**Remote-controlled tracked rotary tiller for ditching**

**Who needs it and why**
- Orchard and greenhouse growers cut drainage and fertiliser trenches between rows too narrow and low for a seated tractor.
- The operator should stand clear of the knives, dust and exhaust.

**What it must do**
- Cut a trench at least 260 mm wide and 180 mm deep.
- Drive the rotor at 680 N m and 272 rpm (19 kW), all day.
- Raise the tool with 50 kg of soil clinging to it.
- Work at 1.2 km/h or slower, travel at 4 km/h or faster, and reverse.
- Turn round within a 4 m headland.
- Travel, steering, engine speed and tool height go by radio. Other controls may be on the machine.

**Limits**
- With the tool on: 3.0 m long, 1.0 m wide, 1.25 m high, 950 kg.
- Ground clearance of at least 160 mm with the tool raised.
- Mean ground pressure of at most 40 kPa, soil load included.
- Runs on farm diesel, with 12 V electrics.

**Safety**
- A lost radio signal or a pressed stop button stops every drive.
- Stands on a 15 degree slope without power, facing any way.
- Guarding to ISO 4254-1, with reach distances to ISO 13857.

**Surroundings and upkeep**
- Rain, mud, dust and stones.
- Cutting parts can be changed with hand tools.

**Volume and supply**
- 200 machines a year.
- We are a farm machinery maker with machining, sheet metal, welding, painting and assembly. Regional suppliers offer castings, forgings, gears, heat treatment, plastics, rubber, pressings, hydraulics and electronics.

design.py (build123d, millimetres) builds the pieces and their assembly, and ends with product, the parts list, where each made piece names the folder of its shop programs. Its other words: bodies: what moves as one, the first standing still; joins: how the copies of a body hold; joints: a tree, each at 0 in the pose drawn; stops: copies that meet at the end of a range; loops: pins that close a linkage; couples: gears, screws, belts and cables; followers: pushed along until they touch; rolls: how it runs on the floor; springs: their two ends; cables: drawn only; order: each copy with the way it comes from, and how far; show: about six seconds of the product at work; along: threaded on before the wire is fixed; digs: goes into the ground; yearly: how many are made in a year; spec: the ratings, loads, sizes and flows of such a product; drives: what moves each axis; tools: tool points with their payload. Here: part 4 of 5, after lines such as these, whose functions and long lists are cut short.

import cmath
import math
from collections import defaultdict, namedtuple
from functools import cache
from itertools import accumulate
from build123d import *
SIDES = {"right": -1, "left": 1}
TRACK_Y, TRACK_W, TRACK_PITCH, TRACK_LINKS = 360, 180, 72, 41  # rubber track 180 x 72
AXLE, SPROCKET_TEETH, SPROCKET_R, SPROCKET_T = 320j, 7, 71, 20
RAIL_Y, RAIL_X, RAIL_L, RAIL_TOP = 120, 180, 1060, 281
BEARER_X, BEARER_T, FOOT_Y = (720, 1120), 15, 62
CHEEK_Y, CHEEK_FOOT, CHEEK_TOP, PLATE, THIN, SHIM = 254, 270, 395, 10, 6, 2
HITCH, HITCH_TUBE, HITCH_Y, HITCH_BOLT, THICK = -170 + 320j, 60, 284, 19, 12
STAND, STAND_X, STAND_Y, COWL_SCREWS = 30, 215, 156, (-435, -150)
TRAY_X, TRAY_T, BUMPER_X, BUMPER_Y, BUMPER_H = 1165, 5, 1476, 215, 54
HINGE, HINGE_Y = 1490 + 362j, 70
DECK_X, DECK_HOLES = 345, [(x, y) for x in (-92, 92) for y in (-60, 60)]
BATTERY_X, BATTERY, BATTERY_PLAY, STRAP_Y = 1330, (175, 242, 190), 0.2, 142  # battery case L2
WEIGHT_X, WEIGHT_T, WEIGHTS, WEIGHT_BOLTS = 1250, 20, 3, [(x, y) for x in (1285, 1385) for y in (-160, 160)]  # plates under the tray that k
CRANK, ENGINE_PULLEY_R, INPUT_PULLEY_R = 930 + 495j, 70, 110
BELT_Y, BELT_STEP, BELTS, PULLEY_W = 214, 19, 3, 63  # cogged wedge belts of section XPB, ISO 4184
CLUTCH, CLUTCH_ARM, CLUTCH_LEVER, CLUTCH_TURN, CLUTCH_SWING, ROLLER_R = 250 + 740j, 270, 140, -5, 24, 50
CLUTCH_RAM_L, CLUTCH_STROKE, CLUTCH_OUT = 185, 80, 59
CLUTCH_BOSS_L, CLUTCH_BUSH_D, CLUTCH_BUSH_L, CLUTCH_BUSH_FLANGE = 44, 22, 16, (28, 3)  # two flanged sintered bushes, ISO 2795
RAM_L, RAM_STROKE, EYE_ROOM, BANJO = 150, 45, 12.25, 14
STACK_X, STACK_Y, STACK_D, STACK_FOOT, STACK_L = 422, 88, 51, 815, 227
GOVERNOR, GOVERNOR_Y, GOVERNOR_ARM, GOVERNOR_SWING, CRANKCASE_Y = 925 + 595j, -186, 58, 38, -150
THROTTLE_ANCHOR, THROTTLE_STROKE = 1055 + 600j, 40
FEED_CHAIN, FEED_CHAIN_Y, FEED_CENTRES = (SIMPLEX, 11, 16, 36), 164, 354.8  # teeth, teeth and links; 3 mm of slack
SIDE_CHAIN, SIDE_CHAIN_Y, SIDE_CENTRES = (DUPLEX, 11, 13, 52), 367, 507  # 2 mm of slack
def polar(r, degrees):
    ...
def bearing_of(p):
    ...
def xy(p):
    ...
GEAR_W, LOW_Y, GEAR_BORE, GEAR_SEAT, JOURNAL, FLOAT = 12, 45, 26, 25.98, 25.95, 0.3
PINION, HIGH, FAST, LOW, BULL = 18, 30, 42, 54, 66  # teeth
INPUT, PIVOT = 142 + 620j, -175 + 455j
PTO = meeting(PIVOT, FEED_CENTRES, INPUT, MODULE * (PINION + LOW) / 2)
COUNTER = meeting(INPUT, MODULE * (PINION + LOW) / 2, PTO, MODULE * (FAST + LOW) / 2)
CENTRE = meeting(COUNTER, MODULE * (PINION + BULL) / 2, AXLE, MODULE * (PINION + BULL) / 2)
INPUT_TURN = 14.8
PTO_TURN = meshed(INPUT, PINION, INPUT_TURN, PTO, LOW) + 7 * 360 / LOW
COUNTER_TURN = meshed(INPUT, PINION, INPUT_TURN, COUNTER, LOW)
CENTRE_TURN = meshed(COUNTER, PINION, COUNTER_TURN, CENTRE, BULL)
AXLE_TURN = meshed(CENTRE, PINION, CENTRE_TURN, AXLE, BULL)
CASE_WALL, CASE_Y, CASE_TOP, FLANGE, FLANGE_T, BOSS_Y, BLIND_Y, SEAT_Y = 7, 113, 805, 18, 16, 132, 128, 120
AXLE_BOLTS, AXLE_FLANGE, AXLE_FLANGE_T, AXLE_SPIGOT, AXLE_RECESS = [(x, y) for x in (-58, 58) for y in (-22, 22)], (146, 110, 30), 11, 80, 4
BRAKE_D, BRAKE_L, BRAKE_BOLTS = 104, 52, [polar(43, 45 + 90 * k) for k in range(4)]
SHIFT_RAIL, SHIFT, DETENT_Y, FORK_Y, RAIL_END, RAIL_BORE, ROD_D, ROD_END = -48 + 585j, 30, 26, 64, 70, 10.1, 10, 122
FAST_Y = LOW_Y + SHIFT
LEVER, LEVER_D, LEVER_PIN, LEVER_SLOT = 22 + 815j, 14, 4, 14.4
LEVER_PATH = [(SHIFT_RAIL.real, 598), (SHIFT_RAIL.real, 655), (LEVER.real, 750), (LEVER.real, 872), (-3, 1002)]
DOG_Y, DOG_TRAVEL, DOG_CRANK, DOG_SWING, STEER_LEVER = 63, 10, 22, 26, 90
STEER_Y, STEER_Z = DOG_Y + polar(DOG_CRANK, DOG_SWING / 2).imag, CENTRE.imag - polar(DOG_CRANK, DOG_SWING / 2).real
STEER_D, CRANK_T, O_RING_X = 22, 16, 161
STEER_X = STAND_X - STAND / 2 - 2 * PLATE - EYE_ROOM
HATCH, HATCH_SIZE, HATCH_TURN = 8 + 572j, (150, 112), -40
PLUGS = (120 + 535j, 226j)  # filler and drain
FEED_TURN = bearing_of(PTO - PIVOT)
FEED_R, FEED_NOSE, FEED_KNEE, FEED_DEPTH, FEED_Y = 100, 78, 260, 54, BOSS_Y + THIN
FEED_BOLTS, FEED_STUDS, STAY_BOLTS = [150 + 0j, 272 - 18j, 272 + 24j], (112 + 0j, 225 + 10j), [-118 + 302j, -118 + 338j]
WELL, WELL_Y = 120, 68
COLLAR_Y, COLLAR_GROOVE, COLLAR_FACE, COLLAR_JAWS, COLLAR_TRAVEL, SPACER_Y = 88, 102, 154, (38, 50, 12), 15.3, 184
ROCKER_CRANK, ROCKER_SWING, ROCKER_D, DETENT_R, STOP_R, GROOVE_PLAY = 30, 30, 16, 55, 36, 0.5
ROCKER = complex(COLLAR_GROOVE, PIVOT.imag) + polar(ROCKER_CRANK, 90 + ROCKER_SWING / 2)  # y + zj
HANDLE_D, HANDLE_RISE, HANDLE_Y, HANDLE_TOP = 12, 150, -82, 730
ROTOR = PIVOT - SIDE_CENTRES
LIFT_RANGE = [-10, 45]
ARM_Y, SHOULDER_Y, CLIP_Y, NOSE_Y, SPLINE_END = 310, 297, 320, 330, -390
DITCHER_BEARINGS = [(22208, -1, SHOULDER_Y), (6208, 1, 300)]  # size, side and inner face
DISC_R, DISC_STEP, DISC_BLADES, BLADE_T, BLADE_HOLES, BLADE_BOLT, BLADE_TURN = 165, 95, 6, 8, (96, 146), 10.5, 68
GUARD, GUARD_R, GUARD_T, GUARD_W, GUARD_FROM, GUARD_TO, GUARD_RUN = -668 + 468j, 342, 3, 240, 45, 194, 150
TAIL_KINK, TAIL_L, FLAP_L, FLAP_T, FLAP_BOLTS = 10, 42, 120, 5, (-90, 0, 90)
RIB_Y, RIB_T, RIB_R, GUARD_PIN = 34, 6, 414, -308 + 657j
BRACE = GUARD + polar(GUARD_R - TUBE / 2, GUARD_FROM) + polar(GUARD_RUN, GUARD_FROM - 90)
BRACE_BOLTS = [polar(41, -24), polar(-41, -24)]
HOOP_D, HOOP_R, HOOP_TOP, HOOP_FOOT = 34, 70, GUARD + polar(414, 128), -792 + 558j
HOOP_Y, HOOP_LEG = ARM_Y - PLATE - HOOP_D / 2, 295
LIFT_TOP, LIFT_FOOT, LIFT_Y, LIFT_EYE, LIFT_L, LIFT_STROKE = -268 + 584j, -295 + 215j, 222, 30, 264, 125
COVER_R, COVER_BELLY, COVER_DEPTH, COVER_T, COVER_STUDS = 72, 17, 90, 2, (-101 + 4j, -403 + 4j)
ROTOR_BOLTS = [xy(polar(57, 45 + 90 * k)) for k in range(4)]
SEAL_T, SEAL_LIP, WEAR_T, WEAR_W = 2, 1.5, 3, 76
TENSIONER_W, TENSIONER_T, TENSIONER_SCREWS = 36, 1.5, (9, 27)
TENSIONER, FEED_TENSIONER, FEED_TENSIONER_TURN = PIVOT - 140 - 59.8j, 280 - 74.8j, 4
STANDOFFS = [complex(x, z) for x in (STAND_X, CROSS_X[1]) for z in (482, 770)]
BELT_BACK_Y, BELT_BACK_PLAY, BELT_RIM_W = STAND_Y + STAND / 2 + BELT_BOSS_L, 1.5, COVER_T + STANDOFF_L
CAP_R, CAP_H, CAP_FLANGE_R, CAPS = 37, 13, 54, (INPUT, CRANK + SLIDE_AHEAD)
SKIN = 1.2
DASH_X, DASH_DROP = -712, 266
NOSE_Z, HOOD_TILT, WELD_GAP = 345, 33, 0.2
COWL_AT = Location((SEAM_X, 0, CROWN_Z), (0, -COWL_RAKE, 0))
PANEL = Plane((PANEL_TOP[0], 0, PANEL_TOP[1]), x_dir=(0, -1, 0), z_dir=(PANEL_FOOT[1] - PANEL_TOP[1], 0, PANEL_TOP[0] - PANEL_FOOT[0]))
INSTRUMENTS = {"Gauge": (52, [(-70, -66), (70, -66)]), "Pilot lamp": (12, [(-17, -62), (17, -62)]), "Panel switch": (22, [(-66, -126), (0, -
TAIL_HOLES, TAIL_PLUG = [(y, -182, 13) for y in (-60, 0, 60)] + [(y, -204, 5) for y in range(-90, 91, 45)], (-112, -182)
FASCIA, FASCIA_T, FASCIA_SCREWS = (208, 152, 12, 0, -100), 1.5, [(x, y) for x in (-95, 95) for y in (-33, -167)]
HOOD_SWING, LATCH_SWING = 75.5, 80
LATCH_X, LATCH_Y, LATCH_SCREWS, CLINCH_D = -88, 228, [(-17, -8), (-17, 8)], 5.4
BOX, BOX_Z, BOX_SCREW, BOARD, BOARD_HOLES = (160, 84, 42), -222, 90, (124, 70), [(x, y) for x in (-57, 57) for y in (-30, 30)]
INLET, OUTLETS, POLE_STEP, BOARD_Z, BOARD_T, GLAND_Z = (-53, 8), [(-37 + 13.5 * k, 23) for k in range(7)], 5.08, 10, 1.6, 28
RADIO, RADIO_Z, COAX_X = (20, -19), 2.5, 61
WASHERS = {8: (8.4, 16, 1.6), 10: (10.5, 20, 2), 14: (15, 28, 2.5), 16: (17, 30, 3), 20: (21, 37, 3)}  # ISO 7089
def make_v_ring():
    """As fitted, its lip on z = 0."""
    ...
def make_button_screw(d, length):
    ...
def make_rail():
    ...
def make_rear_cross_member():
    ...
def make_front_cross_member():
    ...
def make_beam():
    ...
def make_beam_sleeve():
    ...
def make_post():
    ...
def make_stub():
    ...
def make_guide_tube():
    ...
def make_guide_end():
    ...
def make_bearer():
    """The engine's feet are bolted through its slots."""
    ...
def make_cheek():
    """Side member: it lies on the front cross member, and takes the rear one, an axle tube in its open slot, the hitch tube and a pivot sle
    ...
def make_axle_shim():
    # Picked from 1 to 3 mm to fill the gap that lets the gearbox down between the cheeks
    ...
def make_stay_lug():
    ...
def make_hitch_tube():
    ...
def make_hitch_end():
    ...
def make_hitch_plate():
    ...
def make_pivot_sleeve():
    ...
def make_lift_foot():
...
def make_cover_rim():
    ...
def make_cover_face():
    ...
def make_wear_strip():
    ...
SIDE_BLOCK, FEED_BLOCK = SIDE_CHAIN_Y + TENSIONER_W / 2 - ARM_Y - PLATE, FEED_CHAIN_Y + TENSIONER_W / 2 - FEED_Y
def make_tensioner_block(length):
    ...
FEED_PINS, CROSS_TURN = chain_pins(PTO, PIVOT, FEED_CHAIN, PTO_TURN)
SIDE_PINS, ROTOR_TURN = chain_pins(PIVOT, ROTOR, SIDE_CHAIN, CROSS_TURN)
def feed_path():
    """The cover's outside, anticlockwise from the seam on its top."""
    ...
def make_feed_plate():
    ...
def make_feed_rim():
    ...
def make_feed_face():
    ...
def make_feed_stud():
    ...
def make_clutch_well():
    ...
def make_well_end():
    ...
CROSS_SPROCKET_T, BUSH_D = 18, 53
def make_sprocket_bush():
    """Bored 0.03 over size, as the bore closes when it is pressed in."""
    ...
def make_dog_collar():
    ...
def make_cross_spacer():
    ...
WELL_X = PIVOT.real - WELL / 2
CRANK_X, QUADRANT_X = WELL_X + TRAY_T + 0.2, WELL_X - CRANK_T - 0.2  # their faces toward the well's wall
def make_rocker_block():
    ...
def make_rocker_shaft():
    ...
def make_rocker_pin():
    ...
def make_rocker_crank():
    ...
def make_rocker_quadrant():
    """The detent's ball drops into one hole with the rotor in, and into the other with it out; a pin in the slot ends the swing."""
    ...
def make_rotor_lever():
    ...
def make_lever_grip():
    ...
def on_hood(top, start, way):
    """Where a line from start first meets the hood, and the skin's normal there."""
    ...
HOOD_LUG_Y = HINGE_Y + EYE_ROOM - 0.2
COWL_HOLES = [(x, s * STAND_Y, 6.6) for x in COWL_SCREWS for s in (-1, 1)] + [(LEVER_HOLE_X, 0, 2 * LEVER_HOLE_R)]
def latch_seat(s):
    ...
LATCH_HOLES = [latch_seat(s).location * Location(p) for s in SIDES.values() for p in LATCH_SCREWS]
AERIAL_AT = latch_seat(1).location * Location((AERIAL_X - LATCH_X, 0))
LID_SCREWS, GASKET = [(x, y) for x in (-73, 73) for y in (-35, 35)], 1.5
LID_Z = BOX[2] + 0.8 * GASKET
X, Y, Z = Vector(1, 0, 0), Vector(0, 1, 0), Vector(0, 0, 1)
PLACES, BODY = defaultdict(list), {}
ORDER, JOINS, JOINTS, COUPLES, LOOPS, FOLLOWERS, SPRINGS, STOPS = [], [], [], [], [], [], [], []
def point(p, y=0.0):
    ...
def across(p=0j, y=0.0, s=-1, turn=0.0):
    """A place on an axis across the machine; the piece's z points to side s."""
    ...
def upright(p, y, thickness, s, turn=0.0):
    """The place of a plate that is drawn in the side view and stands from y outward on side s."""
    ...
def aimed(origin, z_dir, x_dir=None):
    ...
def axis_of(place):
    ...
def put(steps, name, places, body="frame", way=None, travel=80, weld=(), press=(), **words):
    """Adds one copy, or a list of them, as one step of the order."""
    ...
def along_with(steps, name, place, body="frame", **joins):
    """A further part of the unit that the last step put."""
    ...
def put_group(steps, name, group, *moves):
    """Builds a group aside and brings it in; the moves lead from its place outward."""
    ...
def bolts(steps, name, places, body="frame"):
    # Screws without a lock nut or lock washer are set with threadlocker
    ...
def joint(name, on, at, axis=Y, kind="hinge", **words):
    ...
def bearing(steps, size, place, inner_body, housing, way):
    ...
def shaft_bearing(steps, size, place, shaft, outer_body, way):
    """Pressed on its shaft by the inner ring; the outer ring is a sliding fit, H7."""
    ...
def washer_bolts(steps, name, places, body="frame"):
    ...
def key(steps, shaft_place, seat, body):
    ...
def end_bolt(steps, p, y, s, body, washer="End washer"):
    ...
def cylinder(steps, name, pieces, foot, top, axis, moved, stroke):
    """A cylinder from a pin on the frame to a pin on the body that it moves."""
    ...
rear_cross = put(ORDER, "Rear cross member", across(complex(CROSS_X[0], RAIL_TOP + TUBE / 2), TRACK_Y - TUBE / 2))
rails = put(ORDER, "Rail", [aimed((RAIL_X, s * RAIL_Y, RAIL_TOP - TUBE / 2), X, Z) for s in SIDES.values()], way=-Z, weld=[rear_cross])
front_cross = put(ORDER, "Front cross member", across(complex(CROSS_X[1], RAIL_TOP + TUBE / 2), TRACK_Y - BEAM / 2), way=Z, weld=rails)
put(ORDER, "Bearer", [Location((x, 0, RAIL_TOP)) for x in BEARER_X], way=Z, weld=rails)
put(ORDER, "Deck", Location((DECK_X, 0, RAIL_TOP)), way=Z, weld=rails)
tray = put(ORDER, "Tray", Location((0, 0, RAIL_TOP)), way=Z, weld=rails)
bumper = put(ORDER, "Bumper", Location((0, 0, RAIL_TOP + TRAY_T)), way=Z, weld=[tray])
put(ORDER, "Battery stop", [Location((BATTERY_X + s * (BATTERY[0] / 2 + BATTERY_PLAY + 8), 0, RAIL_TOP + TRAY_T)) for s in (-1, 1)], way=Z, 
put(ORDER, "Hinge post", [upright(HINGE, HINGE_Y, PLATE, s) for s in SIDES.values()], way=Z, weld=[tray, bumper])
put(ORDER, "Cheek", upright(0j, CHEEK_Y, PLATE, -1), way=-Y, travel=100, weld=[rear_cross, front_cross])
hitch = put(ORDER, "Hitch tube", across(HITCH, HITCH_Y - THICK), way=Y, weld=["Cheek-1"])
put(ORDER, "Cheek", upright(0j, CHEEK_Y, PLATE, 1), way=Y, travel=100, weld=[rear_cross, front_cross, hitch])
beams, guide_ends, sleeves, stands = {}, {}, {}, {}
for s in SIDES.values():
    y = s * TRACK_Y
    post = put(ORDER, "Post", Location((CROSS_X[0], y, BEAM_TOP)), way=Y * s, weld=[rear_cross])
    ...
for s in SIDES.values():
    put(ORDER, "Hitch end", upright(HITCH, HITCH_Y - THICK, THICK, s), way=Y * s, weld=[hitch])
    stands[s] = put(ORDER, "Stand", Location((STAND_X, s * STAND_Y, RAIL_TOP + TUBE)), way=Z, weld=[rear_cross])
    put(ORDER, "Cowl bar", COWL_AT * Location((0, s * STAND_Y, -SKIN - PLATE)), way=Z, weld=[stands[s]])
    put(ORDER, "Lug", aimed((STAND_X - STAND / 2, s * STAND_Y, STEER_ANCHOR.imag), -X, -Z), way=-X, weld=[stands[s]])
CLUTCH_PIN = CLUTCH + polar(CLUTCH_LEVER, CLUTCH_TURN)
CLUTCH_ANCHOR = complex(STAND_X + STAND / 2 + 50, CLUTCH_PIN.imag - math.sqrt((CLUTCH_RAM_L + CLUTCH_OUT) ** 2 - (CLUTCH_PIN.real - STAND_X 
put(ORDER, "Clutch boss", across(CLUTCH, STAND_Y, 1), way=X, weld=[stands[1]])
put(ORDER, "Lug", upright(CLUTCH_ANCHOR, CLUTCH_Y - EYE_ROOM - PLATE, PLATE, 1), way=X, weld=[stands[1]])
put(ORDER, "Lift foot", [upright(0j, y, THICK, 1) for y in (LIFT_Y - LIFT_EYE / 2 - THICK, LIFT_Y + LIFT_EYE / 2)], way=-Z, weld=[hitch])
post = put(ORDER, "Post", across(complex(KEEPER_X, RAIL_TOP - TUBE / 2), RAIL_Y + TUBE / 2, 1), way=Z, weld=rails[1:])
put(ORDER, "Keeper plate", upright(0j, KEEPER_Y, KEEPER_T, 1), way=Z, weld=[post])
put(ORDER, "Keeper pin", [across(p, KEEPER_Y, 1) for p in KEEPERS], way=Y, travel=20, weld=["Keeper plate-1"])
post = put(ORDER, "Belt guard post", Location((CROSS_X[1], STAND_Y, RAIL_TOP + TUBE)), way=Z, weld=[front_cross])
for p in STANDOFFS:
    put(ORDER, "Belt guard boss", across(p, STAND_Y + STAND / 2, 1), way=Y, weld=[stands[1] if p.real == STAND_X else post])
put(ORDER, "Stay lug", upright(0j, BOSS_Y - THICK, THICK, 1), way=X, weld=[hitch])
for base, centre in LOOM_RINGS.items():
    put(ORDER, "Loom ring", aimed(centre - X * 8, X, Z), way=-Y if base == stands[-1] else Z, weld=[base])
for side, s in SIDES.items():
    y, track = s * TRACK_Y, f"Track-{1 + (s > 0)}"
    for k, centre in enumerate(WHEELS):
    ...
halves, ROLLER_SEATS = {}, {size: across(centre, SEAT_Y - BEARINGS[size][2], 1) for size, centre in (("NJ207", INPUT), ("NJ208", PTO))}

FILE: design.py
for side, s in SIDES.items():
    steps = halves[s] = []
    body = joint(f"{side} track", "frame", point(AXLE, s * TRACK_Y))
    case = put(steps, f"{side.title()} case", across())
    bearing(steps, 6205, across(CENTRE, s * SEAT_Y, -s), "centre", case, Y * -s)
    for size, place in ROLLER_SEATS.items() if s > 0 else ():
        put(steps, f"Bearing {size} outer", place, way=-Y, travel=45, press=[case])
    cup = put(steps, "Brake cup", across(CENTRE, 0, s), way=Y * -s, travel=120, press=[case])
    welded, rocker = [], joint(f"{side} steering", "frame", Vector(STEER_X, s * STEER_Y, STEER_Z), X * -s, range=[0, DOG_SWING])
    lever_way, crank_way = [Vector(0, s * p.real, p.imag) for p in (polar(1, DOG_SWING / 2), polar(1, 90 + DOG_SWING / 2))]
    spindle = put(welded, "Steering shaft", aimed((0, s * STEER_Y, STEER_Z), X, lever_way), rocker)
    crank = put(welded, "Steering crank", aimed((CENTRE.real + 38, s * STEER_Y, STEER_Z), X, crank_way), rocker, -X, weld=[spindle])
    pin = put(welded, "Crank pin", aimed((CENTRE.real + 18, s * DOG_Y, CENTRE.imag), X), rocker, -X, press=[crank])
    put(welded, "O-ring", aimed((O_RING_X, s * STEER_Y, STEER_Z), X), rocker, X, 30)
    put_group(steps, rocker, welded, X * -75, Y * -s * 100)
    welded, dog = [], joint(f"{side} dog", "centre", point(CENTRE, s * 40), Y * s, "slide", range=[0, DOG_TRAVEL])  # past 7 mm its dogs are out and it no longer turns with the centre gear
    pinion = put(welded, "Dog pinion", across(CENTRE, 0, s, CENTRE_TURN), dog)
    spring = put(welded, "Dog spring", across(CENTRE, s * 72, s), "centre", Y * s)
    put_group(steps, dog, welded, X * -5, Y * -s * 150)
    SPRINGS.append({"copy": spring, "from": [dog, point(CENTRE, s * 72)], "to": ["centre", point(CENTRE, s * 105)]})
    FOLLOWERS.append({"joint": dog, "between": [pinion, pin], "pushed": True})
    STOPS.append({"joint": dog, "at": DOG_TRAVEL, "between": [pinion, cup]})
    inner = bearing(steps, 6207, across(AXLE, s * SEAT_Y, -s), body, case, Y * -s)
    put(steps, "Seal 42x62", across(AXLE, s * (BOSS_Y - AXLE_RECESS), -s), way=Y * s, press=[case])
    place = across(AXLE, 0, s, AXLE_TURN)
    shaft = put(steps, "Half shaft", place, body, Y * s, 110, press=[inner])
    key(steps, place, SEATS["Half shaft"][0], body)
    bull = put(steps, "Bull gear", across(AXLE, 30 * s, s, AXLE_TURN), body, Y * -s, 110)
    COUPLES.append({"follows": body, "drive": "centre", "ratio": -PINION / BULL, "between": [bull, pinion]})
    end_bolt(steps, AXLE, 30 * s, -s, body)
    welded = []
    tube = put(welded, "Axle tube", across(AXLE, 0, s))
    for y, way in ((BOSS_Y + AXLE_FLANGE_T, -s), (CHEEK_Y - SHIM - AXLE_FLANGE_T, s)):
        put(welded, "Axle flange", across(AXLE, s * y, way), way=Y * way, travel=100, weld=[tube])
    put_group(steps, f"{side} axle tube", welded, Y * s * 260)
    bolts(steps, "Bolt M10x25", [across(AXLE + complex(*p), s * (BOSS_Y + AXLE_FLANGE_T), s) for p in AXLE_BOLTS])
    JOINS.append([bearing(steps, 6207, across(AXLE, s * 300, s), body, tube, Y * s), shaft, "press"])
    put(steps, "Seal 50x72", across(AXLE, s * 328, -s), way=Y * s, press=[tube])
    for seat in SEATS["Half shaft"][1:]:
        key(steps, place, seat, body)
steps = halves[-1]
place = across(PTO, 0, 1, PTO_TURN)
shafts = []
put(shafts, "PTO shaft", place, "pto")
for seat in SEATS["PTO shaft"]:
    key(shafts, place, seat, "pto")
put(shafts, "Reverse gear", across(PTO, -FAST_Y, -1, PTO_TURN), "pto", -Y)
shaft_bearing(shafts, 6205, across(PTO, -SEAT_Y, 1), "PTO shaft-1", "frame", -Y)
put_group(steps, "pto shaft", shafts, Y * 140)
place, shafts = across(INPUT, 0, 1, INPUT_TURN), []
put(shafts, "Input shaft", place, "input")
for seat in SEATS["Input shaft"][:2]:
    key(shafts, place, seat, "input")
put(shafts, "Low pinion", across(INPUT, -LOW_Y, -1, INPUT_TURN), "input", -Y)
shaft_bearing(shafts, 6205, across(INPUT, -SEAT_Y, 1), "Input shaft-1", "frame", -Y)
put_group(steps, "input shaft", shafts, Y * 140)
place, shafts, welded = across(COUNTER, 0, 1, COUNTER_TURN), [], []
put(shafts, "Countershaft", place, "counter")
for seat, name, s in zip(SEATS["Countershaft"], ("Low gear", "High gear"), (-1, 1)):
    key(shafts, place, seat, "counter")
    put(shafts, name, across(COUNTER, 0, s, COUNTER_TURN), joint(name.lower(), "counter", point(COUNTER, s * 58), Y, "slide", range=[-SHIFT, SHIFT]), Y * s, 90)
    FOLLOWERS.append({"joint": name.lower(), "between": [f"{name}-1", "Shift fork-1"], "pushed": True})
    shaft_bearing(shafts, 6205, across(COUNTER, s * SEAT_Y, -s), "Countershaft-1", "frame", Y * s)
put(welded, "Shift rail", across(SHIFT_RAIL, 0, 1), joint("shift fork", "frame", point(SHIFT_RAIL), Y, "slide", range=[-SHIFT, SHIFT]))
put(welded, "Shift fork", across(SHIFT_RAIL), "shift fork", Y, 230, weld=["Shift rail-1"])
put(welded, "Shift rod", across(SHIFT_RAIL), way=Y, travel=200)
put_group(shafts, "shift fork", welded, -X * 100)
welded = []
put(welded, "Centre shaft", across(CENTRE, 0, 1, CENTRE_TURN), "centre")
put(welded, "Centre gear", across(CENTRE, 0, 1, CENTRE_TURN), "centre", Y, 150, press=["Centre shaft-1"])
put_group(shafts, "centre shaft", welded, point(CENTRE - COUNTER).normalized() * 120)
put(shafts, "Gear lever", across(), joint("gear lever", "frame", point(LEVER), X, range=[-8.6, 8.6], holds_by=["Detent ball-1", "Shift rail-1"]), Z)
put(shafts, "Lever pin", aimed(point(LEVER - 20), X), way=X)
put_group(steps, "gear set", shafts, Y * 400)
put(steps, "PTO gear", across(PTO, 0, 1, PTO_TURN), "pto", Y, 250)
put(steps, "Fast gear", across(INPUT, FAST_Y, 1, INPUT_TURN), "input", Y, 200)
for (size, place), shaft in zip(ROLLER_SEATS.items(), ("Input shaft-1", "PTO shaft-1")):
    put(steps, f"Bearing {size} inner", place, BODY[shaft], Y, 170, press=[shaft])
LOOPS.append({"between": ["gear lever", "shift fork"], "at": point(SHIFT_RAIL + 1j * (SHIFT_FORK_TOP - SHIFT_FORK_T / 2)), "axis": X, "type": "slot", "along": Z})
put(steps, "Case dowel", [across(p, 10) for p in FLANGE_DOWELS], way=Y, press=["Right case-1"])
put_group(steps, "left case", halves[1], Y * 280)  # anaerobic sealant on the joint, the hatch, the axle flanges and the threads that reach the oil
bolts(steps, "Bolt M8x30", [across(p, FLANGE_T, 1) for p in FLANGE_BOLTS])
for name, centre in (("Seal 35x52", INPUT), ("Seal 40x52", PTO), ("Seal 25x40", CENTRE)):
    put(steps, name, across(centre, SEAT_Y + 9.5, -1), way=Y, travel=150, press=["Left case-1"])  # over a fitting sleeve
place = across(CENTRE, 0, 1, CENTRE_TURN)
key(steps, place, SEATS["Centre shaft"][0], "centre")
put(steps, "Parking brake", across(CENTRE, BOSS_Y, 1), way=Y)
along_with(steps, "Brake hub", place * Location((0, 0, BOSS_Y)), "centre")
bolts(steps, "Bolt M8x65", [across(CENTRE + p, BOSS_Y + BRAKE_L, 1) for p in BRAKE_BOLTS])
KNOB_WAY = point(complex(*LEVER_PATH[-1]) - complex(*LEVER_PATH[-2])).normalized()
put(steps, "Lever boot", Location(point(LEVER + 13j)), "gear lever", press=["Gear lever-1"], path=[Z * 28, KNOB_WAY * 160])
welded = []
put(welded, "Hatch", across(HATCH, -BOSS_Y, -1, HATCH_TURN))
put(welded, "Hatch rib", across(HATCH, -BOSS_Y - 5, -1, HATCH_TURN), way=-Y, weld=["Hatch-1"])
put_group(steps, "hatch", welded, -Y * 80)
bolts(steps, "Bolt M6x12", [across(p, -BOSS_Y - 5) for p in HATCH_HOLES])
put(steps, "Sealing ring", [across(p, -BOSS_Y) for p in PLUGS], way=-Y)
bolts(steps, "Oil plug M16x20", [across(p, -BOSS_Y - 1.5) for p in PLUGS])
put(steps, "Detent", aimed(point(SHIFT_RAIL, DETENT_Y), -X), way=-X)
along_with(steps, "Detent ball", Location(point(SHIFT_RAIL - 11, DETENT_Y)), joint("detent", "frame", point(SHIFT_RAIL - 11, DETENT_Y), -X, "slide", range=[0, 2]))
FOLLOWERS.append({"joint": "detent", "between": ["Detent ball-1", "Shift rail-1"], "toward": -1})
put_group(ORDER, "gearbox", steps, Z * 130, Vector(-107, 0, 119.5), Z * 500)
for side, s in SIDES.items():
    body, welded = f"{side} track", []
    put(ORDER, "Axle shim", upright(AXLE, CHEEK_Y - SHIM, SHIM, s), way=Z, travel=130)
    bolts(ORDER, "Bolt M10x25", [across(AXLE + complex(*p), s * (CHEEK_Y - SHIM - AXLE_FLANGE_T), -s) for p in AXLE_BOLTS])
    hub = put(welded, "Sprocket hub", across(AXLE, 0, s, AXLE_TURN), body)
    put(welded, "Sprocket", across(AXLE, s * (TRACK_Y - SPROCKET_T / 2), s, AXLE_TURN), body, Y * s, weld=[hub])
    put_group(ORDER, f"{side} sprocket", welded, Y * s * 80)
    end_bolt(ORDER, AXLE, s * 374, s, body)

# ---- Feed case, rotor clutch and cross shaft
def in_feed(p, y, s=-1, turn=0.0):
    return across(PIVOT + p * polar(1, FEED_TURN), y, s, FEED_TURN + turn)


def on_rocker(x, turn, p=ROCKER):
    return aimed((x, *xy(p)), X, (0, *xy(polar(1, turn))))


def tensioner(steps, seat, body):
    put(steps, "Tensioner blade", seat, body, Plane(seat).y_dir, 12)
    bolts(steps, "Button screw M6x10", [seat * aimed((0, TENSIONER_T, z), Y) for z in TENSIONER_SCREWS], body)


steps, welded, away = [], [], point(polar(300, FEED_TURN + 90))
back = put(steps, "Feed plate", in_feed(0j, FEED_Y))
put(steps, "Feed stud", [in_feed(p, FEED_Y, 1) for p in FEED_STUDS], way=Y, weld=[back])
put(steps, "Feed block", in_feed(FEED_TENSIONER, FEED_Y, -1, FEED_TENSIONER_TURN) * Rot(0, 180, 0), way=Y, weld=[back])
well = put(steps, "Clutch well", across(PIVOT, WELL_Y, 1), way=-Y, weld=[back])
put(steps, "Well end", across(PIVOT, WELL_Y), way=-Y, weld=[well])
put(steps, "Rocker block", on_rocker(WELL_X - CRANK_T, 90), way=-X, weld=[well])
tensioner(steps, in_feed(FEED_TENSIONER, FEED_Y + FEED_BLOCK, -1, FEED_TENSIONER_TURN), "frame")
stop = put(steps, "Rocker pin", on_rocker(WELL_X - 25, 0, ROCKER + STOP_R * 1j), way=-X, press=["Rocker block-1"])
STOPS += [{"joint": "rotor lever", "at": end, "between": ["Rocker quadrant-1", stop]} for end in (0, ROCKER_SWING)]
rocker = joint("rotor lever", "frame", Vector(WELL_X, *xy(ROCKER)), -X, range=[0, ROCKER_SWING], holds_by=["Detent ball-2", "Rocker quadrant-1"])
put(welded, "Rocker shaft", on_rocker(0, HANDLE_RISE), rocker)
put(welded, "Rocker crank", on_rocker(CRANK_X, ROCKER_SWING / 2 - 90), rocker, X, weld=["Rocker shaft-1"])
put(welded, "Rocker pin", aimed((CRANK_X, COLLAR_GROOVE, PIVOT.imag), X), rocker, X, press=["Rocker crank-1"])
put_group(steps, "rocker", welded, X * 36, Y * 130)
welded = []
put(welded, "Rocker quadrant", on_rocker(QUADRANT_X - PLATE, HANDLE_RISE), rocker)
put(welded, "Rotor lever", on_rocker(QUADRANT_X + HANDLE_D / 2, 0, 0j), rocker, X, weld=["Rocker quadrant-1"])
put(welded, "Lever grip", Location((QUADRANT_X + HANDLE_D / 2, HANDLE_Y, HANDLE_TOP)), rocker, Z, press=["Rotor lever-1"])
put_group(steps, rocker, welded, -X * 40)
place = PLACES["Rocker quadrant"][0]
put(steps, "Spring pin", place * aimed((0, -16, PLATE / 2), Y), rocker, Plane(place).y_dir, 36, press=["Rocker quadrant-1"])
ball = Vector(QUADRANT_X + math.sqrt(4 ** 2 - 3 ** 2), ROCKER.real, ROCKER.imag + DETENT_R)
put(steps, "Detent", aimed(ball - X * 11, X), way=X)
along_with(steps, "Detent ball", Location(ball), joint("rotor detent", "frame", ball, X, "slide", range=[0, 2]))
FOLLOWERS.append({"joint": "rotor detent", "between": ["Detent ball-2", "Rocker quadrant-1"], "toward": -1})
put_group(ORDER, "feed plate", steps, Y * 50, Z * 90, away)
bolts(ORDER, "Bolt M12x25", [across(p, FEED_Y, 1) for p in FEED_HOLES + STAY_BOLTS])
place, steps = across(PIVOT, 0, 1, CROSS_TURN), []
put(ORDER, "Dog collar", place, joint("rotor dog", "cross shaft", point(PIVOT, COLLAR_GROOVE), -Y, "slide", range=[0, COLLAR_TRAVEL]), path=[X * 8, Y * 56, -X * 200])
FOLLOWERS.append({"joint": "rotor dog", "between": ["Dog collar-1", "Rocker pin-2"], "pushed": True})
put(steps, "Cross sprocket", place * Location((0, 0, FEED_CHAIN_Y - CROSS_SPROCKET_T / 2)), joint("cross sprocket", "frame", point(PIVOT, FEED_CHAIN_Y)))  # past 11 mm of the collar's travel it runs free, and shaft and rotor stand still
put(steps, "Sprocket bush", place, "cross sprocket", Y, press=["Cross sprocket-1"])
put_group(ORDER, "cross sprocket", steps, Y * 14, -X * 250)
put(ORDER, "PTO sprocket", across(PTO, FEED_CHAIN_Y, 1, PTO_TURN), "pto", Y, 60)
end_bolt(ORDER, PTO, PTO_END, 1, "pto", "Hub washer")
put(ORDER, "Feed chain", across(0j, FEED_CHAIN_Y), in_place="wound")  # a dummy shaft holds collar and sprocket until the cross shaft pushes it out
steps = []
put(steps, "Feed rim", in_feed(0j, FEED_Y + FEED_DEPTH))
put(steps, "Feed face", in_feed(0j, FEED_Y + FEED_DEPTH + COVER_T), way=Y, weld=["Feed rim-1"])
put(steps, "Feed seal", in_feed(0j, FEED_Y), way=-Y)
put_group(ORDER, "feed cover", steps, Y * 56, away)
washer_bolts(ORDER, "Bolt M10x20", [in_feed(p, FEED_Y + FEED_DEPTH + COVER_T, 1) for p in FEED_STUDS])
for side, s in SIDES.items():
    welded = []
    sleeves[s] = put(welded, "Pivot sleeve", across(PIVOT, 0, s))
    put(welded, "Hitch plate", upright(PIVOT, HITCH_Y, THICK, s), way=Y * -s, weld=[sleeves[s]])
    put_group(ORDER, f"{side} hitch", welded, Y * s * 60)
    bolts(ORDER, "Bolt M10x25", [across(HITCH + end * HITCH_BOLT, s * (HITCH_Y + THICK), s) for end in (-1, 1)])
put(ORDER, "V-ring", across(PIVOT, WELL_Y - THIN), "cross shaft", -Y, 20, press=["Cross shaft-1"])
put(ORDER, "V-ring", across(PIVOT, FEED_Y + FEED_DEPTH + COVER_T, 1), "cross shaft", Y, 20, press=["Cross spacer-1"])
put(ORDER, "Cross shaft", place, "cross shaft", -Y, 700)
put(ORDER, "Cross spacer", place, "cross shaft", Y, 160)
for size, s, y in DITCHER_BEARINGS:
    put(ORDER, "Seal 50x72", across(PIVOT, s * 286, s), way=Y * s, travel=110, press=[sleeves[s]])
    shaft_bearing(ORDER, size, across(PIVOT, s * y, s), "Cross shaft-1", "frame", Y * s)
put(ORDER, "Bore circlip", across(PIVOT, -CLIP_Y - 0.05), way=-Y)

# ---- Cylinders, engine, belts, tank and battery
RAMS = {}
for side, s in SIDES.items():
    rocker, lever_way = f"{side} steering", Vector(0, s * polar(1, DOG_SWING / 2).real, polar(1, DOG_SWING / 2).imag)
    place = aimed((STEER_X, s * STEER_Y, STEER_Z), X, lever_way)
    lever = put(ORDER, "Steering lever", place, rocker, X, 12)
    put(ORDER, "Spring pin", place * aimed((0, -16, PLATE / 2), Y), rocker, Plane(place).y_dir * -s, 36, press=[lever])
    foot, top = [Vector(STEER_X + PLATE + EYE_ROOM / 2, s * p.real, p.imag) for p in (STEER_ANCHOR, STEER_END)]
    RAMS[rocker] = cylinder(ORDER, rocker, ("Ram", "Ram rod"), foot, top, X * s, rocker, [0, RAM_STROKE])
    ORDER[-1]["from"] = Y * s
    bolts(ORDER, "Shoulder screw", [aimed(foot - X * EYE_ROOM / 2, -X)])
    put(ORDER, "Shoulder screw", aimed(top + X * EYE_ROOM / 2, X), rocker, X)
put(ORDER, "Oil tank", Location((DECK_X, 0, RAIL_TOP + TRAY_T)), way=Z, travel=150)
bolts(ORDER, "Bolt M8x20", [Location((DECK_X + x, y, RAIL_TOP + TRAY_T + 4)) for x, y in DECK_HOLES])
bolts(ORDER, "Nut M8", [aimed((DECK_X + x, y, RAIL_TOP), -Z) for x, y in DECK_HOLES])
put(ORDER, "Engine", Location(), path=[Z * 30, X * 60, Z * 600])
along_with(ORDER, "Crankshaft", across(CRANK, 0, 1), "engine")
along_with(ORDER, "Governor lever", across(GOVERNOR, GOVERNOR_Y, -1, GOVERNOR_TURN), joint("throttle", "frame", point(GOVERNOR, GOVERNOR_Y), -Y, range=[0, GOVERNOR_SWING]))
ENGINE_FITTINGS = {"Radiator": 9000, "Fuel tank": 16000, "Air cleaner": 2500, "Intake pipe": 800, "Fuel filter": 700, "Silencer": 5000, "Pump": 3000}
for name in ENGINE_FITTINGS:
    along_with(ORDER, name, Location())
for s in SIDES.values():
    put(ORDER, "Bolt M14x60", [Location((x, s * FOOT_Y, RAIL_TOP + BEARER_T + 22)) for x in BEARER_X], path=[Z * 62, Y * s * 200])
    put(ORDER, "Washer M14", [aimed((x, s * FOOT_Y, RAIL_TOP), -Z) for x in BEARER_X], way=-Z, travel=30)
    bolts(ORDER, "Nut M14", [aimed((x, s * FOOT_Y, RAIL_TOP - WASHERS[14][2]), -Z) for x in BEARER_X])
put(ORDER, "Throttle post", across(THROTTLE_ANCHOR, CRANKCASE_Y), way=-Y, travel=20)
RAMS["throttle"] = cylinder(ORDER, "throttle", ("Throttle motor", "Throttle rod"), *[point(p, GOVERNOR_Y - PLATE - EYE_ROOM / 2) for p in (THROTTLE_ANCHOR, GOVERNOR_END)], -Y, "throttle", [0, THROTTLE_STROKE])
for p, body in ((THROTTLE_ANCHOR, "frame"), (GOVERNOR_END, "throttle")):
    bolts(ORDER, "Shoulder screw", [across(p, GOVERNOR_Y - PLATE - EYE_ROOM)], body)
for s in SIDES.values():
    put(ORDER, "Clutch bush", across(CLUTCH, STAND_Y + s * CLUTCH_BOSS_L / 2, s), way=Y * s, travel=20, press=["Clutch boss-1"])
steps, weldment, eyes = [], [], [point(p, CLUTCH_Y - EYE_ROOM / 2 - 0.05) for p in (CLUTCH_ANCHOR, CLUTCH_PIN)]
RAMS["clutch"] = cylinder(steps, "clutch", ("Clutch ram", "Clutch rod"), *eyes, Y, "clutch", [-CLUTCH_OUT, CLUTCH_STROKE - CLUTCH_OUT])
put(weldment, "Clutch arm", upright(CLUTCH, CLUTCH_Y - 0.1, THICK, 1, CLUTCH_TURN), joint("clutch", "frame", point(CLUTCH, CLUTCH_Y), Y, range=[0, CLUTCH_SWING]))
put(weldment, "Clutch spindle", across(CLUTCH, 0, 1), "clutch", -Y, 20, weld=["Clutch arm-1"])
put_group(steps, "clutch arm", weldment, Y * 80)
bolts(steps, "Shoulder screw", [across(CLUTCH_PIN, CLUTCH_Y - 0.1 - EYE_ROOM)], "clutch")
put_group(ORDER, "clutch", steps, Y * 120)
put(ORDER, "Washer M16", across(CLUTCH, SPINDLE_CLIP_Y, 1), "clutch", -Y, 16)
put(ORDER, "Spindle circlip", across(CLUTCH, SPINDLE_CLIP_Y), "clutch", -Y, 12)
bolts(ORDER, "Shoulder screw", [across(CLUTCH_ANCHOR, CLUTCH_Y, 1)])
put(ORDER, "Belt guard back", upright(0j, BELT_BACK_Y, COVER_T, 1), way=Y, travel=72)
bolts(ORDER, "Standoff", [across(p, BELT_BACK_Y + COVER_T, 1) for p in STANDOFFS])
for name, centre, seat, turn in (("Engine pulley", CRANK, (35, 10, 45, 234, 1), 0), ("Input pulley", INPUT, SEATS["Input shaft"][2], INPUT_TURN)):
    body = name.split()[0].lower()
    key(ORDER, across(centre, 0, 1, turn), seat, body)
    put(ORDER, name, across(centre, 0, 1, turn), body, Y)
    end_bolt(ORDER, centre, BELT_Y - 13 + PULLEY_W, 1, body)
put(ORDER, "Roller stud", across(ROLLER, CLUTCH_Y - 0.1 + THICK, 1), "clutch", Y)
along_with(ORDER, "Roller", across(ROLLER, CLUTCH_Y - 0.1 + THICK, 1), joint("roller", "clutch", point(ROLLER, BELT_Y)))
put(ORDER, "Belt", [across(0j, BELT_Y + k * BELT_STEP) for k in range(BELTS)], in_place="wound")
steps, y = [], BELT_BACK_Y + BELT_RIM_W
put(steps, "Belt guard rim", across(0j, y))
put(steps, "Belt guard face", upright(0j, y, COVER_T, 1), way=Y, weld=["Belt guard rim-1"])  # stitch welded
put(steps, "Belt guard cap", [across(p, y + COVER_T + CAP_H) for p in CAPS], way=Y, weld=["Belt guard face-1"])
put_group(ORDER, "belt guard", steps, Y * 90, Z * 450)
bolts(ORDER, "Thread lock screw M8x12", [across(p, y + COVER_T, 1) for p in STANDOFFS])
put(ORDER, "Battery", Location((BATTERY_X, 0, RAIL_TOP + TRAY_T)), way=Z, travel=300)
put(ORDER, "Battery strap", aimed((BATTERY_X - 15, 0, RAIL_TOP + TRAY_T), X, Y), way=Z, travel=250)
bolts(ORDER, "Bolt M8x20", [Location((BATTERY_X, s * STRAP_Y, RAIL_TOP + TRAY_T + 2)) for s in (-1, 1)])
bolts(ORDER, "Nut M8", [aimed((BATTERY_X, s * STRAP_Y, RAIL_TOP), -Z) for s in (-1, 1)])
for k in range(WEIGHTS):
    put(ORDER, "Nose weight", Location((0, 0, RAIL_TOP - (k + 1) * WEIGHT_T)), way=-Z)
bolts(ORDER, "Bolt M12x90", [Location((x, y, RAIL_TOP + TRAY_T)) for x, y in WEIGHT_BOLTS])
bolts(ORDER, "Nut M12", [aimed((x, y, RAIL_TOP - WEIGHTS * WEIGHT_T), -Z) for x, y in WEIGHT_BOLTS])

# ---- Ditcher
joint("lift", "frame", point(PIVOT), -Y, range=LIFT_RANGE)
joint("rotor", "lift", point(ROTOR))

RAMS["lift"] = cylinder(ORDER, "lift", ("Lift cylinder", "Lift rod"), point(LIFT_FOOT, LIFT_Y), point(LIFT_TOP, LIFT_Y), Y, "lift", [LIFT_L + end - abs(LIFT_TOP - LIFT_FOOT) for end in (0, LIFT_STROKE)])
ORDER[-1].update({"from": -X, "travel": 100})
rotor, brace, guard, cover = [], [], [], []
put(rotor, "Rotor shaft", across(ROTOR, 0, 1, ROTOR_TURN), "rotor")
DISCS = [across(ROTOR, (k - 1) * DISC_STEP + PLATE / 2, -1, BLADE_TURN - k * 120 / DISC_BLADES) for k in range(3)]
for place in DISCS:
    put(rotor, "Rotor disc", place, "rotor", Y, 420, weld=["Rotor shaft-1"])
for row in (1, 0, 2):
    faces = [(0, -Z), (BLADE_T + PLATE, Z)][::1 if row else -1]  # the outer rows have their heads outside
    for k in range(DISC_BLADES):
        seat = DISCS[row] * Location((0, 0, -BLADE_T), 360 / DISC_BLADES * k)
        put(rotor, "Left blade" if (k + row) % 2 == 0 else "Right blade", seat, "rotor", Plane(seat).x_dir, 120)
        for name, lift, (z, way) in zip(("Bolt M10x30", "Nut M10"), (31, 12.5), faces):
            places = [seat * aimed((r, 0, z), way, Y) for r in BLADE_HOLES]
            put(rotor, name, places, "rotor", path=[axis_of(places[0]) * lift, Plane(seat).x_dir * 220])
for size, s, y in DITCHER_BEARINGS:
    steps = []
    housing = put(steps, "Rotor housing", across(ROTOR, 0, s), "lift")
    put(steps, "Seal 50x72", across(ROTOR, s * 285, s), "lift", Y * -s, press=[housing])
    put_group(rotor, f"rotor housing {size}", steps, Y * s * 120)
    shaft_bearing(rotor, size, across(ROTOR, s * y, s), "Rotor shaft-1", "lift", Y * s)
put(rotor, "Bore circlip", across(ROTOR, -CLIP_Y - 0.05), "lift", -Y)
put(brace, "Brace", across(BRACE, ARM_Y - BEARER_T, -1, GUARD_FROM), "lift")
put(brace, "Guard bracket", [upright(BRACE, GUARD_W / 2 + 0.5, THIN, s, GUARD_FROM - 90) for s in SIDES.values()], "lift", Z, weld=["Brace-1"])
for y in (LIFT_Y - LIFT_EYE / 2 - THICK, LIFT_Y + LIFT_EYE / 2):
    put(brace, "Lift lug", upright(BRACE, y, THICK, 1, GUARD_FROM - 90), "lift", Y, 130, weld=["Brace-1"])
for s in SIDES.values():
    put(brace, "Brace end", upright(BRACE, ARM_Y - BEARER_T, BEARER_T, s, bearing_of(BRACE_BOLTS[0])), "lift", Y * s, weld=["Brace-1"])
for side, s in SIDES.items():
    steps = []
    arm = put(steps, "Arm", upright(PIVOT, ARM_Y, PLATE, s), "lift")
    boss = put(steps, "Arm boss", across(PIVOT, 0, s), "lift", Y * -s, weld=[arm])
    if s < 0:
        put(steps, "Tensioner block", across(TENSIONER, -ARM_Y - PLATE), "lift", -Y, weld=[arm])
        tensioner(steps, across(TENSIONER, TENSIONER_W / 2 - SIDE_CHAIN_Y), "lift")
    put(steps, "Pivot bush", across(PIVOT, 0, s), "lift", Y * -s, press=[boss])
    put(steps, "Grease nipple", aimed(point(PIVOT + BOSS_D / 2, s * GREASE_Y), X, Z), "lift", X, 20)
    put_group(ORDER, f"{side} arm", steps, Y * s * 90)
    if s < 0:
        put_group(ORDER, "brace", brace, point(polar(1, 120)) * 200)
        put_group(ORDER, "rotor", rotor, Y * 90)
    washer_bolts(ORDER, "Bolt M16x30", [across(BRACE + p, s * (ARM_Y + PLATE), s) for p in BRACE_BOLTS], "lift")
    bolts(ORDER, "Bolt M10x20", [across(ROTOR + complex(*p), s * (ARM_Y + PLATE), s) for p in ROTOR_BOLTS], "lift")
for p, s, body in ((LIFT_FOOT, 1, "frame"), (LIFT_TOP, -1, "lift")):
    place = across(p, LIFT_Y + s * (LIFT_EYE / 2 + THICK), s, 90)
    put(ORDER, "Lift pin", place, body, Y * s, 82)
    put(ORDER, "Washer M20", place * Location((0, 0, -LIFT_EYE - 2 * THICK - 3)), body, Y * -s, 16)
    put(ORDER, "Circlip", place * Location((0, 0, PIN_GROOVE + 0.05)), body, Y * -s, 12)
for name, centre, turn, body, housing in (("Drive sprocket", PIVOT, CROSS_TURN, "cross shaft", sleeves[1]), ("Rotor sprocket", ROTOR, ROTOR_TURN, "rotor", "Rotor housing-2")):
    put(ORDER, name, across(centre, -SIDE_CHAIN_Y, 1, turn), body, -Y)
    end_bolt(ORDER, centre, SPLINE_END - 1, -1, body, "Hub washer")
    end_bolt(ORDER, centre, 318, 1, body, "Hub washer")
    put(ORDER, "Hub cap", across(centre, NOSE_Y, 1), BODY[housing], Y, press=[housing])
put(ORDER, "Side chain", across(0j, -SIDE_CHAIN_Y), "lift", in_place="wound")
put(ORDER, "Cover stud", [across(PIVOT + p, -ARM_Y - PLATE) for p in COVER_STUDS], "lift", -Y)
put(cover, "Cover rim", across(PIVOT, -ARM_Y - PLATE - SEAL_T), "lift")
put(cover, "Cover face", across(PIVOT, -ARM_Y - PLATE - COVER_DEPTH), "lift", -Y, weld=["Cover rim-1"])
put(cover, "Wear strip", across(PIVOT, WEAR_W + 2 - ARM_Y - PLATE - COVER_DEPTH), "lift", -Y, 100, weld=["Cover rim-1"])
put(cover, "Cover seal", across(PIVOT, -ARM_Y - PLATE), "lift", Y)
put_group(ORDER, "chain cover", cover, -Y * 150)
washer_bolts(ORDER, "Cover bolt M10x20", [across(PIVOT + p, -ARM_Y - PLATE - COVER_DEPTH - COVER_T) for p in COVER_STUDS], "lift")
put(guard, "Guard", across(GUARD, GUARD_W / 2), "lift")
put(guard, "Guard ear", [upright(GUARD_PIN, GUARD_W / 2 + 0.5 - THIN, THIN, s, GUARD_FROM - 90) for s in SIDES.values()], "lift", point(polar(1, GUARD_FROM)), weld=["Guard-1"])
ribs = put(guard, "Guard rib", [upright(GUARD, RIB_Y, RIB_T, s) for s in SIDES.values()], "lift", point(polar(1, 128)), weld=["Guard-1"])
put(guard, "Hoop", aimed(point(HOOP_TOP), point(polar(1, HOOP_TURN + 90)), point(polar(1, HOOP_TURN))), "lift", point(polar(1, 128)), 300, weld=ribs)
for s in SIDES.values():
    put(guard, "Hoop foot", upright(HOOP_FOOT, ARM_Y - PLATE, PLATE, s, HOOP_TURN), "lift", Y * s, weld=["Hoop-1"])
put(guard, "Tube plug", [PLACES["Hoop"][0] * aimed((-HOOP_LEG, s * HOOP_Y, 0), X) for s in SIDES.values()], "lift", point(polar(-1, HOOP_TURN)), 20, press=["Hoop-1"])
seat = aimed(point(GUARD + FLAP_SEAT), point(polar(1, TAIL_TURN + 90)), point(polar(1, TAIL_TURN)))
put(guard, "Guard flap", seat * Location((0, 0, GUARD_T)), "lift", axis_of(seat))
washer_bolts(guard, "Bolt M8x20", [seat * Location((0, y, GUARD_T + FLAP_T)) for y in FLAP_BOLTS], "lift")
bolts(guard, "Nut M8", [seat * aimed((0, y, 0), -Z) for y in FLAP_BOLTS], "lift")
put_group(ORDER, "guard", guard, point(polar(1, 120)) * 500)
for s in SIDES.values():
    washer_bolts(ORDER, "Bolt M10x25", [across(p, s * (ARM_Y + PLATE), s) for p in HOOP_HOLES], "lift")
    washer_bolts(ORDER, "Bolt M10x30", [across(GUARD_PIN, s * (GUARD_W / 2 + 0.5 + THIN), s)], "lift")
    bolts(ORDER, "Nut M10", [across(GUARD_PIN, s * (GUARD_W / 2 + 0.5 - THIN), -s)], "lift")
put(ORDER, "Track", [across(0j, s * TRACK_Y) for s in SIDES.values()], in_place="wound")

# ---- Cowl with its instruments and the control box, spot welded
steps = []
put(steps, "Cowl", COWL_AT)
for place in LATCH_HOLES:
    put(steps, "Clinch nut", COWL_AT * place * aimed((0, 0, -SKIN), -Z), way=-axis_of(COWL_AT * place), travel=10, press=["Cowl-1"])
put(steps, "Dash", COWL_AT, way=-Plane(COWL_AT).x_dir, weld=["Cowl-1"])
JOINS.append([put(steps, "Seam trim", COWL_AT, way=X), "Cowl-1", "glue"])
seats = [COWL_AT * PANEL.location * Location(p) for p in FASCIA_SCREWS]
put(steps, "Clinch nut", [seat * aimed((0, 0, -SKIN), -Z) for seat in seats], way=-axis_of(seats[0]), travel=10, press=["Dash-1"])
put(steps, "Fascia", COWL_AT * PANEL.location, way=axis_of(seats[0]))
bolts(steps, "Fascia screw M4x6", [seat * Location((0, 0, FASCIA_T)) for seat in seats])
for name, seat in (("Aerial", COWL_AT * AERIAL_AT), ("Blanking plug", COWL_AT * aimed((DASH_X, *TAIL_PLUG), -X, Y))):
    put(steps, name, seat, way=axis_of(seat), travel=20)
    put(steps, "Panel nut M12", seat * Location((0, 0, -SKIN - 5)), way=-axis_of(seat), travel=20)
for name, (d, places) in INSTRUMENTS.items():
    seats = [COWL_AT * PANEL.location * Location(p) for p in places]
    put(steps, name, [seat * Location((0, 0, FASCIA_T)) for seat in seats], way=axis_of(seats[0]), travel=50)
    put(steps, f"Panel nut M{d}", [seat * Location((0, 0, -SKIN - 5)) for seat in seats], way=-axis_of(seats[0]), travel=45)
BOX_AT, boxed = COWL_AT * aimed((DASH_X + SKIN, 0, BOX_Z), X, Y), []
put(boxed, "Control box", BOX_AT)
put(boxed, "Board", BOX_AT * Location((0, 0, BOARD_Z)), way=axis_of(BOX_AT))
bolts(boxed, "Board screw M3x6", [BOX_AT * Location((*p, BOARD_Z + BOARD_T)) for p in BOARD_HOLES])
JOINS.append([put(boxed, "Radio module", BOX_AT * Location((*RADIO, BOARD_Z + BOARD_T + RADIO_Z)), way=axis_of(BOX_AT)), "Board-1", "solder"])
put(boxed, "Lid gasket", BOX_AT * Location((0, 0, BOX[2])), way=axis_of(BOX_AT))
put(boxed, "Control lid", BOX_AT * Location((0, 0, LID_Z)), way=axis_of(BOX_AT))
bolts(boxed, "Lid screw M4x12", [BOX_AT * Location((*p, LID_Z + 3)) for p in LID_SCREWS])
put_group(steps, "control box", boxed, -axis_of(COWL_AT) * 120)
bolts(steps, "Button screw M6x10", [BOX_AT * aimed((s * BOX_SCREW, 0, -SKIN), -Z) for s in (-1, 1)])
put_group(ORDER, "cowl", steps, Z * 400)
bolts(ORDER, "Button screw M6x10", [COWL_AT * Location((x, y)) for x, y, _ in COWL_HOLES[:4]])
put(ORDER, "Knob", aimed(point(complex(*LEVER_PATH[-1])), KNOB_WAY), "gear lever", KNOB_WAY)
steps = []
put(steps, "Stack", Location((STACK_X, STACK_Y, STACK_FOOT)))
put(steps, "Stack elbow", aimed((STACK_X, STACK_Y, STACK_FOOT + STACK_L - 12), X, Y), way=Z, weld=["Stack-1"])
put_group(ORDER, "stack", steps, Z * 150)
put(ORDER, "Button screw M6x10", aimed((STACK_X + STACK_D / 2, STACK_Y, STACK_FOOT + 25), X), path=[X * 120, Z * 200])

# ---- Hood, TIG welded
steps = []
joint("hood", "frame", point(HINGE), range=[0, HOOD_SWING], after={f"{side} latch": LATCH_SWING for side in SIDES}, holds_by="hand")
STOPS.append({"joint": "hood", "at": HOOD_SWING, "between": ["Hood lug-1", bumper]})
put(steps, "Hood top", Rot(0, HOOD_TILT, 0), "hood")
for side, s in SIDES.items():
    panel = put(steps, f"{side.title()} hood side", Location(), "hood", Y * s, weld=["Hood top-1"])
    put(steps, "Hood lug", upright(HINGE, HOOD_LUG_Y, PLATE, s), "hood", -X, weld=["Hood top-1"])
    latch = Plane(COWL_AT * latch_seat(s).location * Location((117.6, 0, 30)))
    seat, normal = on_hood(True, latch.origin, -latch.z_dir)
    put(steps, "Latch catch", aimed(seat + normal * 0.05, normal, latch.x_dir - normal * normal.dot(latch.x_dir)), "hood", normal, weld=["Hood top-1"])
for side, s in SIDES.items():
    for name, panel, way in (("grille", f"{side.title()} hood side-1", Y * s), ("corner lamp", f"{side.title()} hood side-1", Y * s), ("head lamp", "Hood top-1", X)):
        JOINS.append([put(steps, f"{side.title()} {name}", Location(), "hood", way), panel, "glue"])
put_group(ORDER, "hood", steps, Z * 600)
for side, s in SIDES.items():
    put(ORDER, "Shoulder screw", across(HINGE, s * (HINGE_Y + PLATE + EYE_ROOM), s), path=[Y * s * 30, Z * -150])
    seat = COWL_AT * latch_seat(s).location
    pivot = Plane(seat * Location((0, 0, 9)))
    base = put(ORDER, "Latch base", seat, way=pivot.z_dir)
    along_with(ORDER, "Latch lever", seat, joint(f"{side} latch", "frame", pivot.origin, -pivot.y_dir, range=[0, LATCH_SWING], holds_by=[base, base.replace("base", "lever")]))
    put(ORDER, "Latch screw M4x6", [seat * Location((*p, 2)) for p in LATCH_SCREWS], way=pivot.z_dir)

COUPLES += [
    {"follows": "cross shaft", "drive": "rotor", "between": ["Drive sprocket-1", "Rotor sprocket-1"], "belt": "Side chain-1"},
    {"follows": "cross sprocket", "drive": "cross shaft", "ratio": 1, "between": ["Cross sprocket-1", "Dog collar-1"]},
    {"follows": "pto", "drive": "cross sprocket", "between": ["PTO sprocket-1", "Cross sprocket-1"], "belt": "Feed chain-1"},
    {"follows": "input", "drive": "pto", "ratio": -LOW / PINION, "between": ["Input shaft-1", "PTO gear-1"]},
    {"follows": "engine", "drive": "input", "between": ["Engine pulley-1", "Input pulley-1"], "belt": "Belt-1"},
    {"follows": "counter", "drive": "input", "ratio": -PINION / LOW, "between": ["Low gear-1", "Low pinion-1"]},
    {"follows": "centre", "drive": "counter", "ratio": -PINION / BULL, "between": ["Centre gear-1", "Countershaft-1"]},
]


def copies(name, piece):
    return [place * piece for place in PLACES[name]]


if __name__ == "__main__":
    assembly = Compound(children=[
        *copies("Rail", make_rail()),  # Rail
        *copies("Rear cross member", make_rear_cross_member()),  # Rear cross member
        *copies("Front cross member", make_front_cross_member()),  # Front cross member
        *copies("Beam", make_beam()),  # Beam
        *copies("Beam sleeve", make_beam_sleeve()),  # Beam sleeve
        *copies("Post", make_post()),  # Post
        *copies("Stub", make_stub()),  # Stub
        *copies("Guide tube", make_guide_tube()),  # Guide tube
        *copies("Guide end", make_guide_end()),  # Guide end
        *copies("Bearer", make_bearer()),  # Bearer
        *copies("Cheek", make_cheek()),  # Cheek
        *copies("Axle shim", make_axle_shim()),  # Axle shim
        *copies("Stay lug", make_stay_lug()),  # Stay lug
        *copies("Hitch tube", make_hitch_tube()),  # Hitch tube
        *copies("Hitch end", make_hitch_end()),  # Hitch end
        *copies("Hitch plate", make_hitch_plate()),  # Hitch plate
        *copies("Lift foot", make_lift_foot()),  # Lift foot
        *copies("Stand", make_stand()),  # Stand
        *copies("Cowl bar", make_cowl_bar()),  # Cowl bar
        *copies("Lug", make_lug()),  # Lug
        *copies("Deck", make_deck()),  # Deck
        *copies("Tray", make_tray()),  # Tray
        *copies("Bumper", make_bumper()),  # Bumper
        *copies("Battery strap", make_battery_strap()),  # Battery strap

        *copies("Battery stop", make_battery_stop()),  # Battery stop
        *copies("Nose weight", make_nose_weight()),  # Nose weight
        *copies("Loom ring", make_loom_ring()),  # Loom ring
        *copies("Latch screw M4x6", make_button_screw(4, 6)),  # Latch screw M4x6
        *copies("Hinge post", make_hinge_post()),  # Hinge post
        *copies("Fork back", make_fork_back()),  # Fork back
        *copies("Fork prong", make_fork_prong()),  # Fork prong
        *copies("Slider", make_slider()),  # Slider
        *copies("Slider nut", make_slider_nut()),  # Slider nut
        *copies("Axle flange", make_axle_flange()),  # Axle flange
        *copies("Clutch arm", make_clutch_arm()),  # Clutch arm
        *copies("Clutch boss", make_clutch_boss()),  # Clutch boss
        *copies("Clutch spindle", make_clutch_spindle()),  # Clutch spindle
        *copies("Keeper plate", make_keeper_plate()),  # Keeper plate
        *copies("Keeper pin", make_keeper_pin()),  # Keeper pin
        *copies("Belt guard post", make_belt_guard_post()),  # Belt guard post
        *copies("Belt guard boss", make_belt_guard_boss()),  # Belt guard boss
        *copies("Belt guard back", make_belt_guard_back()),  # Belt guard back
        *copies("Belt guard rim", make_belt_guard_rim()),  # Belt guard rim
        *copies("Belt guard face", make_belt_guard_face()),  # Belt guard face
        *copies("Belt guard cap", make_belt_guard_cap()),  # Belt guard cap
        *copies("Brace", make_brace()),  # Brace
        *copies("Brace end", make_brace_end()),  # Brace end
        *copies("Lift lug", make_lift_lug()),  # Lift lug
        *copies("Lift pin", make_lift_pin()),  # Lift pin
        *copies("Guard", make_guard()),  # Guard
        *copies("Guard rib", make_guard_rib()),  # Guard rib
        *copies("Guard ear", make_guard_ear()),  # Guard ear
        *copies("Guard bracket", make_guard_bracket()),  # Guard bracket
        *copies("Guard flap", make_guard_flap()),  # Guard flap
        *copies("Hoop", make_hoop()),  # Hoop
        *copies("Tube plug", make_tube_plug()),  # Tube plug
        *copies("Hoop foot", make_hoop_foot()),  # Hoop foot
        *copies("Cover rim", make_cover_rim()),  # Cover rim
        *copies("Cover face", make_cover_face()),  # Cover face
        *copies("Wear strip", make_wear_strip()),  # Wear strip
        *copies("Cover seal", edge_seal(cover_path())),  # Cover seal
        *copies("Feed plate", make_feed_plate()),  # Feed plate
        *copies("Feed rim", make_feed_rim()),  # Feed rim
        *copies("Feed face", make_feed_face()),  # Feed face
        *copies("Feed stud", make_feed_stud()),  # Feed stud
        *copies("Feed block", make_tensioner_block(FEED_BLOCK)),  # Feed block
        *copies("Feed seal", edge_seal(feed_path()).mirror(Plane.XY)),  # Feed seal
        *copies("Clutch well", make_clutch_well()),  # Clutch well
        *copies("Well end", make_well_end()),  # Well end
        *copies("Rocker block", make_rocker_block()),  # Rocker block
        *copies("Rocker shaft", make_rocker_shaft()),  # Rocker shaft
        *copies("Rocker crank", make_rocker_crank()),  # Rocker crank
        *copies("Rocker quadrant", make_rocker_quadrant()),  # Rocker quadrant
        *copies("Rocker pin", make_rocker_pin()),  # Rocker pin
        *copies("Rotor lever", make_rotor_lever()),  # Rotor lever
        *copies("Lever grip", make_lever_grip()),  # Lever grip
        *copies("Dog collar", make_dog_collar()),  # Dog collar
        *copies("Sprocket bush", make_sprocket_bush()),  # Sprocket bush
        *copies("Cross spacer", make_cross_spacer()),  # Cross spacer
        *copies("V-ring", make_v_ring()),  # V-ring
        *copies("Tensioner block", make_tensioner_block(SIDE_BLOCK)),  # Tensioner block
        *copies("Gear lever", make_gear_lever()),  # Gear lever
        *copies("Pivot sleeve", make_pivot_sleeve()),  # Pivot sleeve
        *copies("Wheel housing", make_wheel_housing()),  # Wheel housing
        *copies("Sprocket", make_sprocket()),  # Sprocket
        *copies("Sprocket hub", make_sprocket_hub()),  # Sprocket hub
        *copies("Axle tube", make_axle_tube()),  # Axle tube
        *copies("Steering lever", make_steering_lever()),  # Steering lever
        *copies("Arm", make_arm()),  # Arm
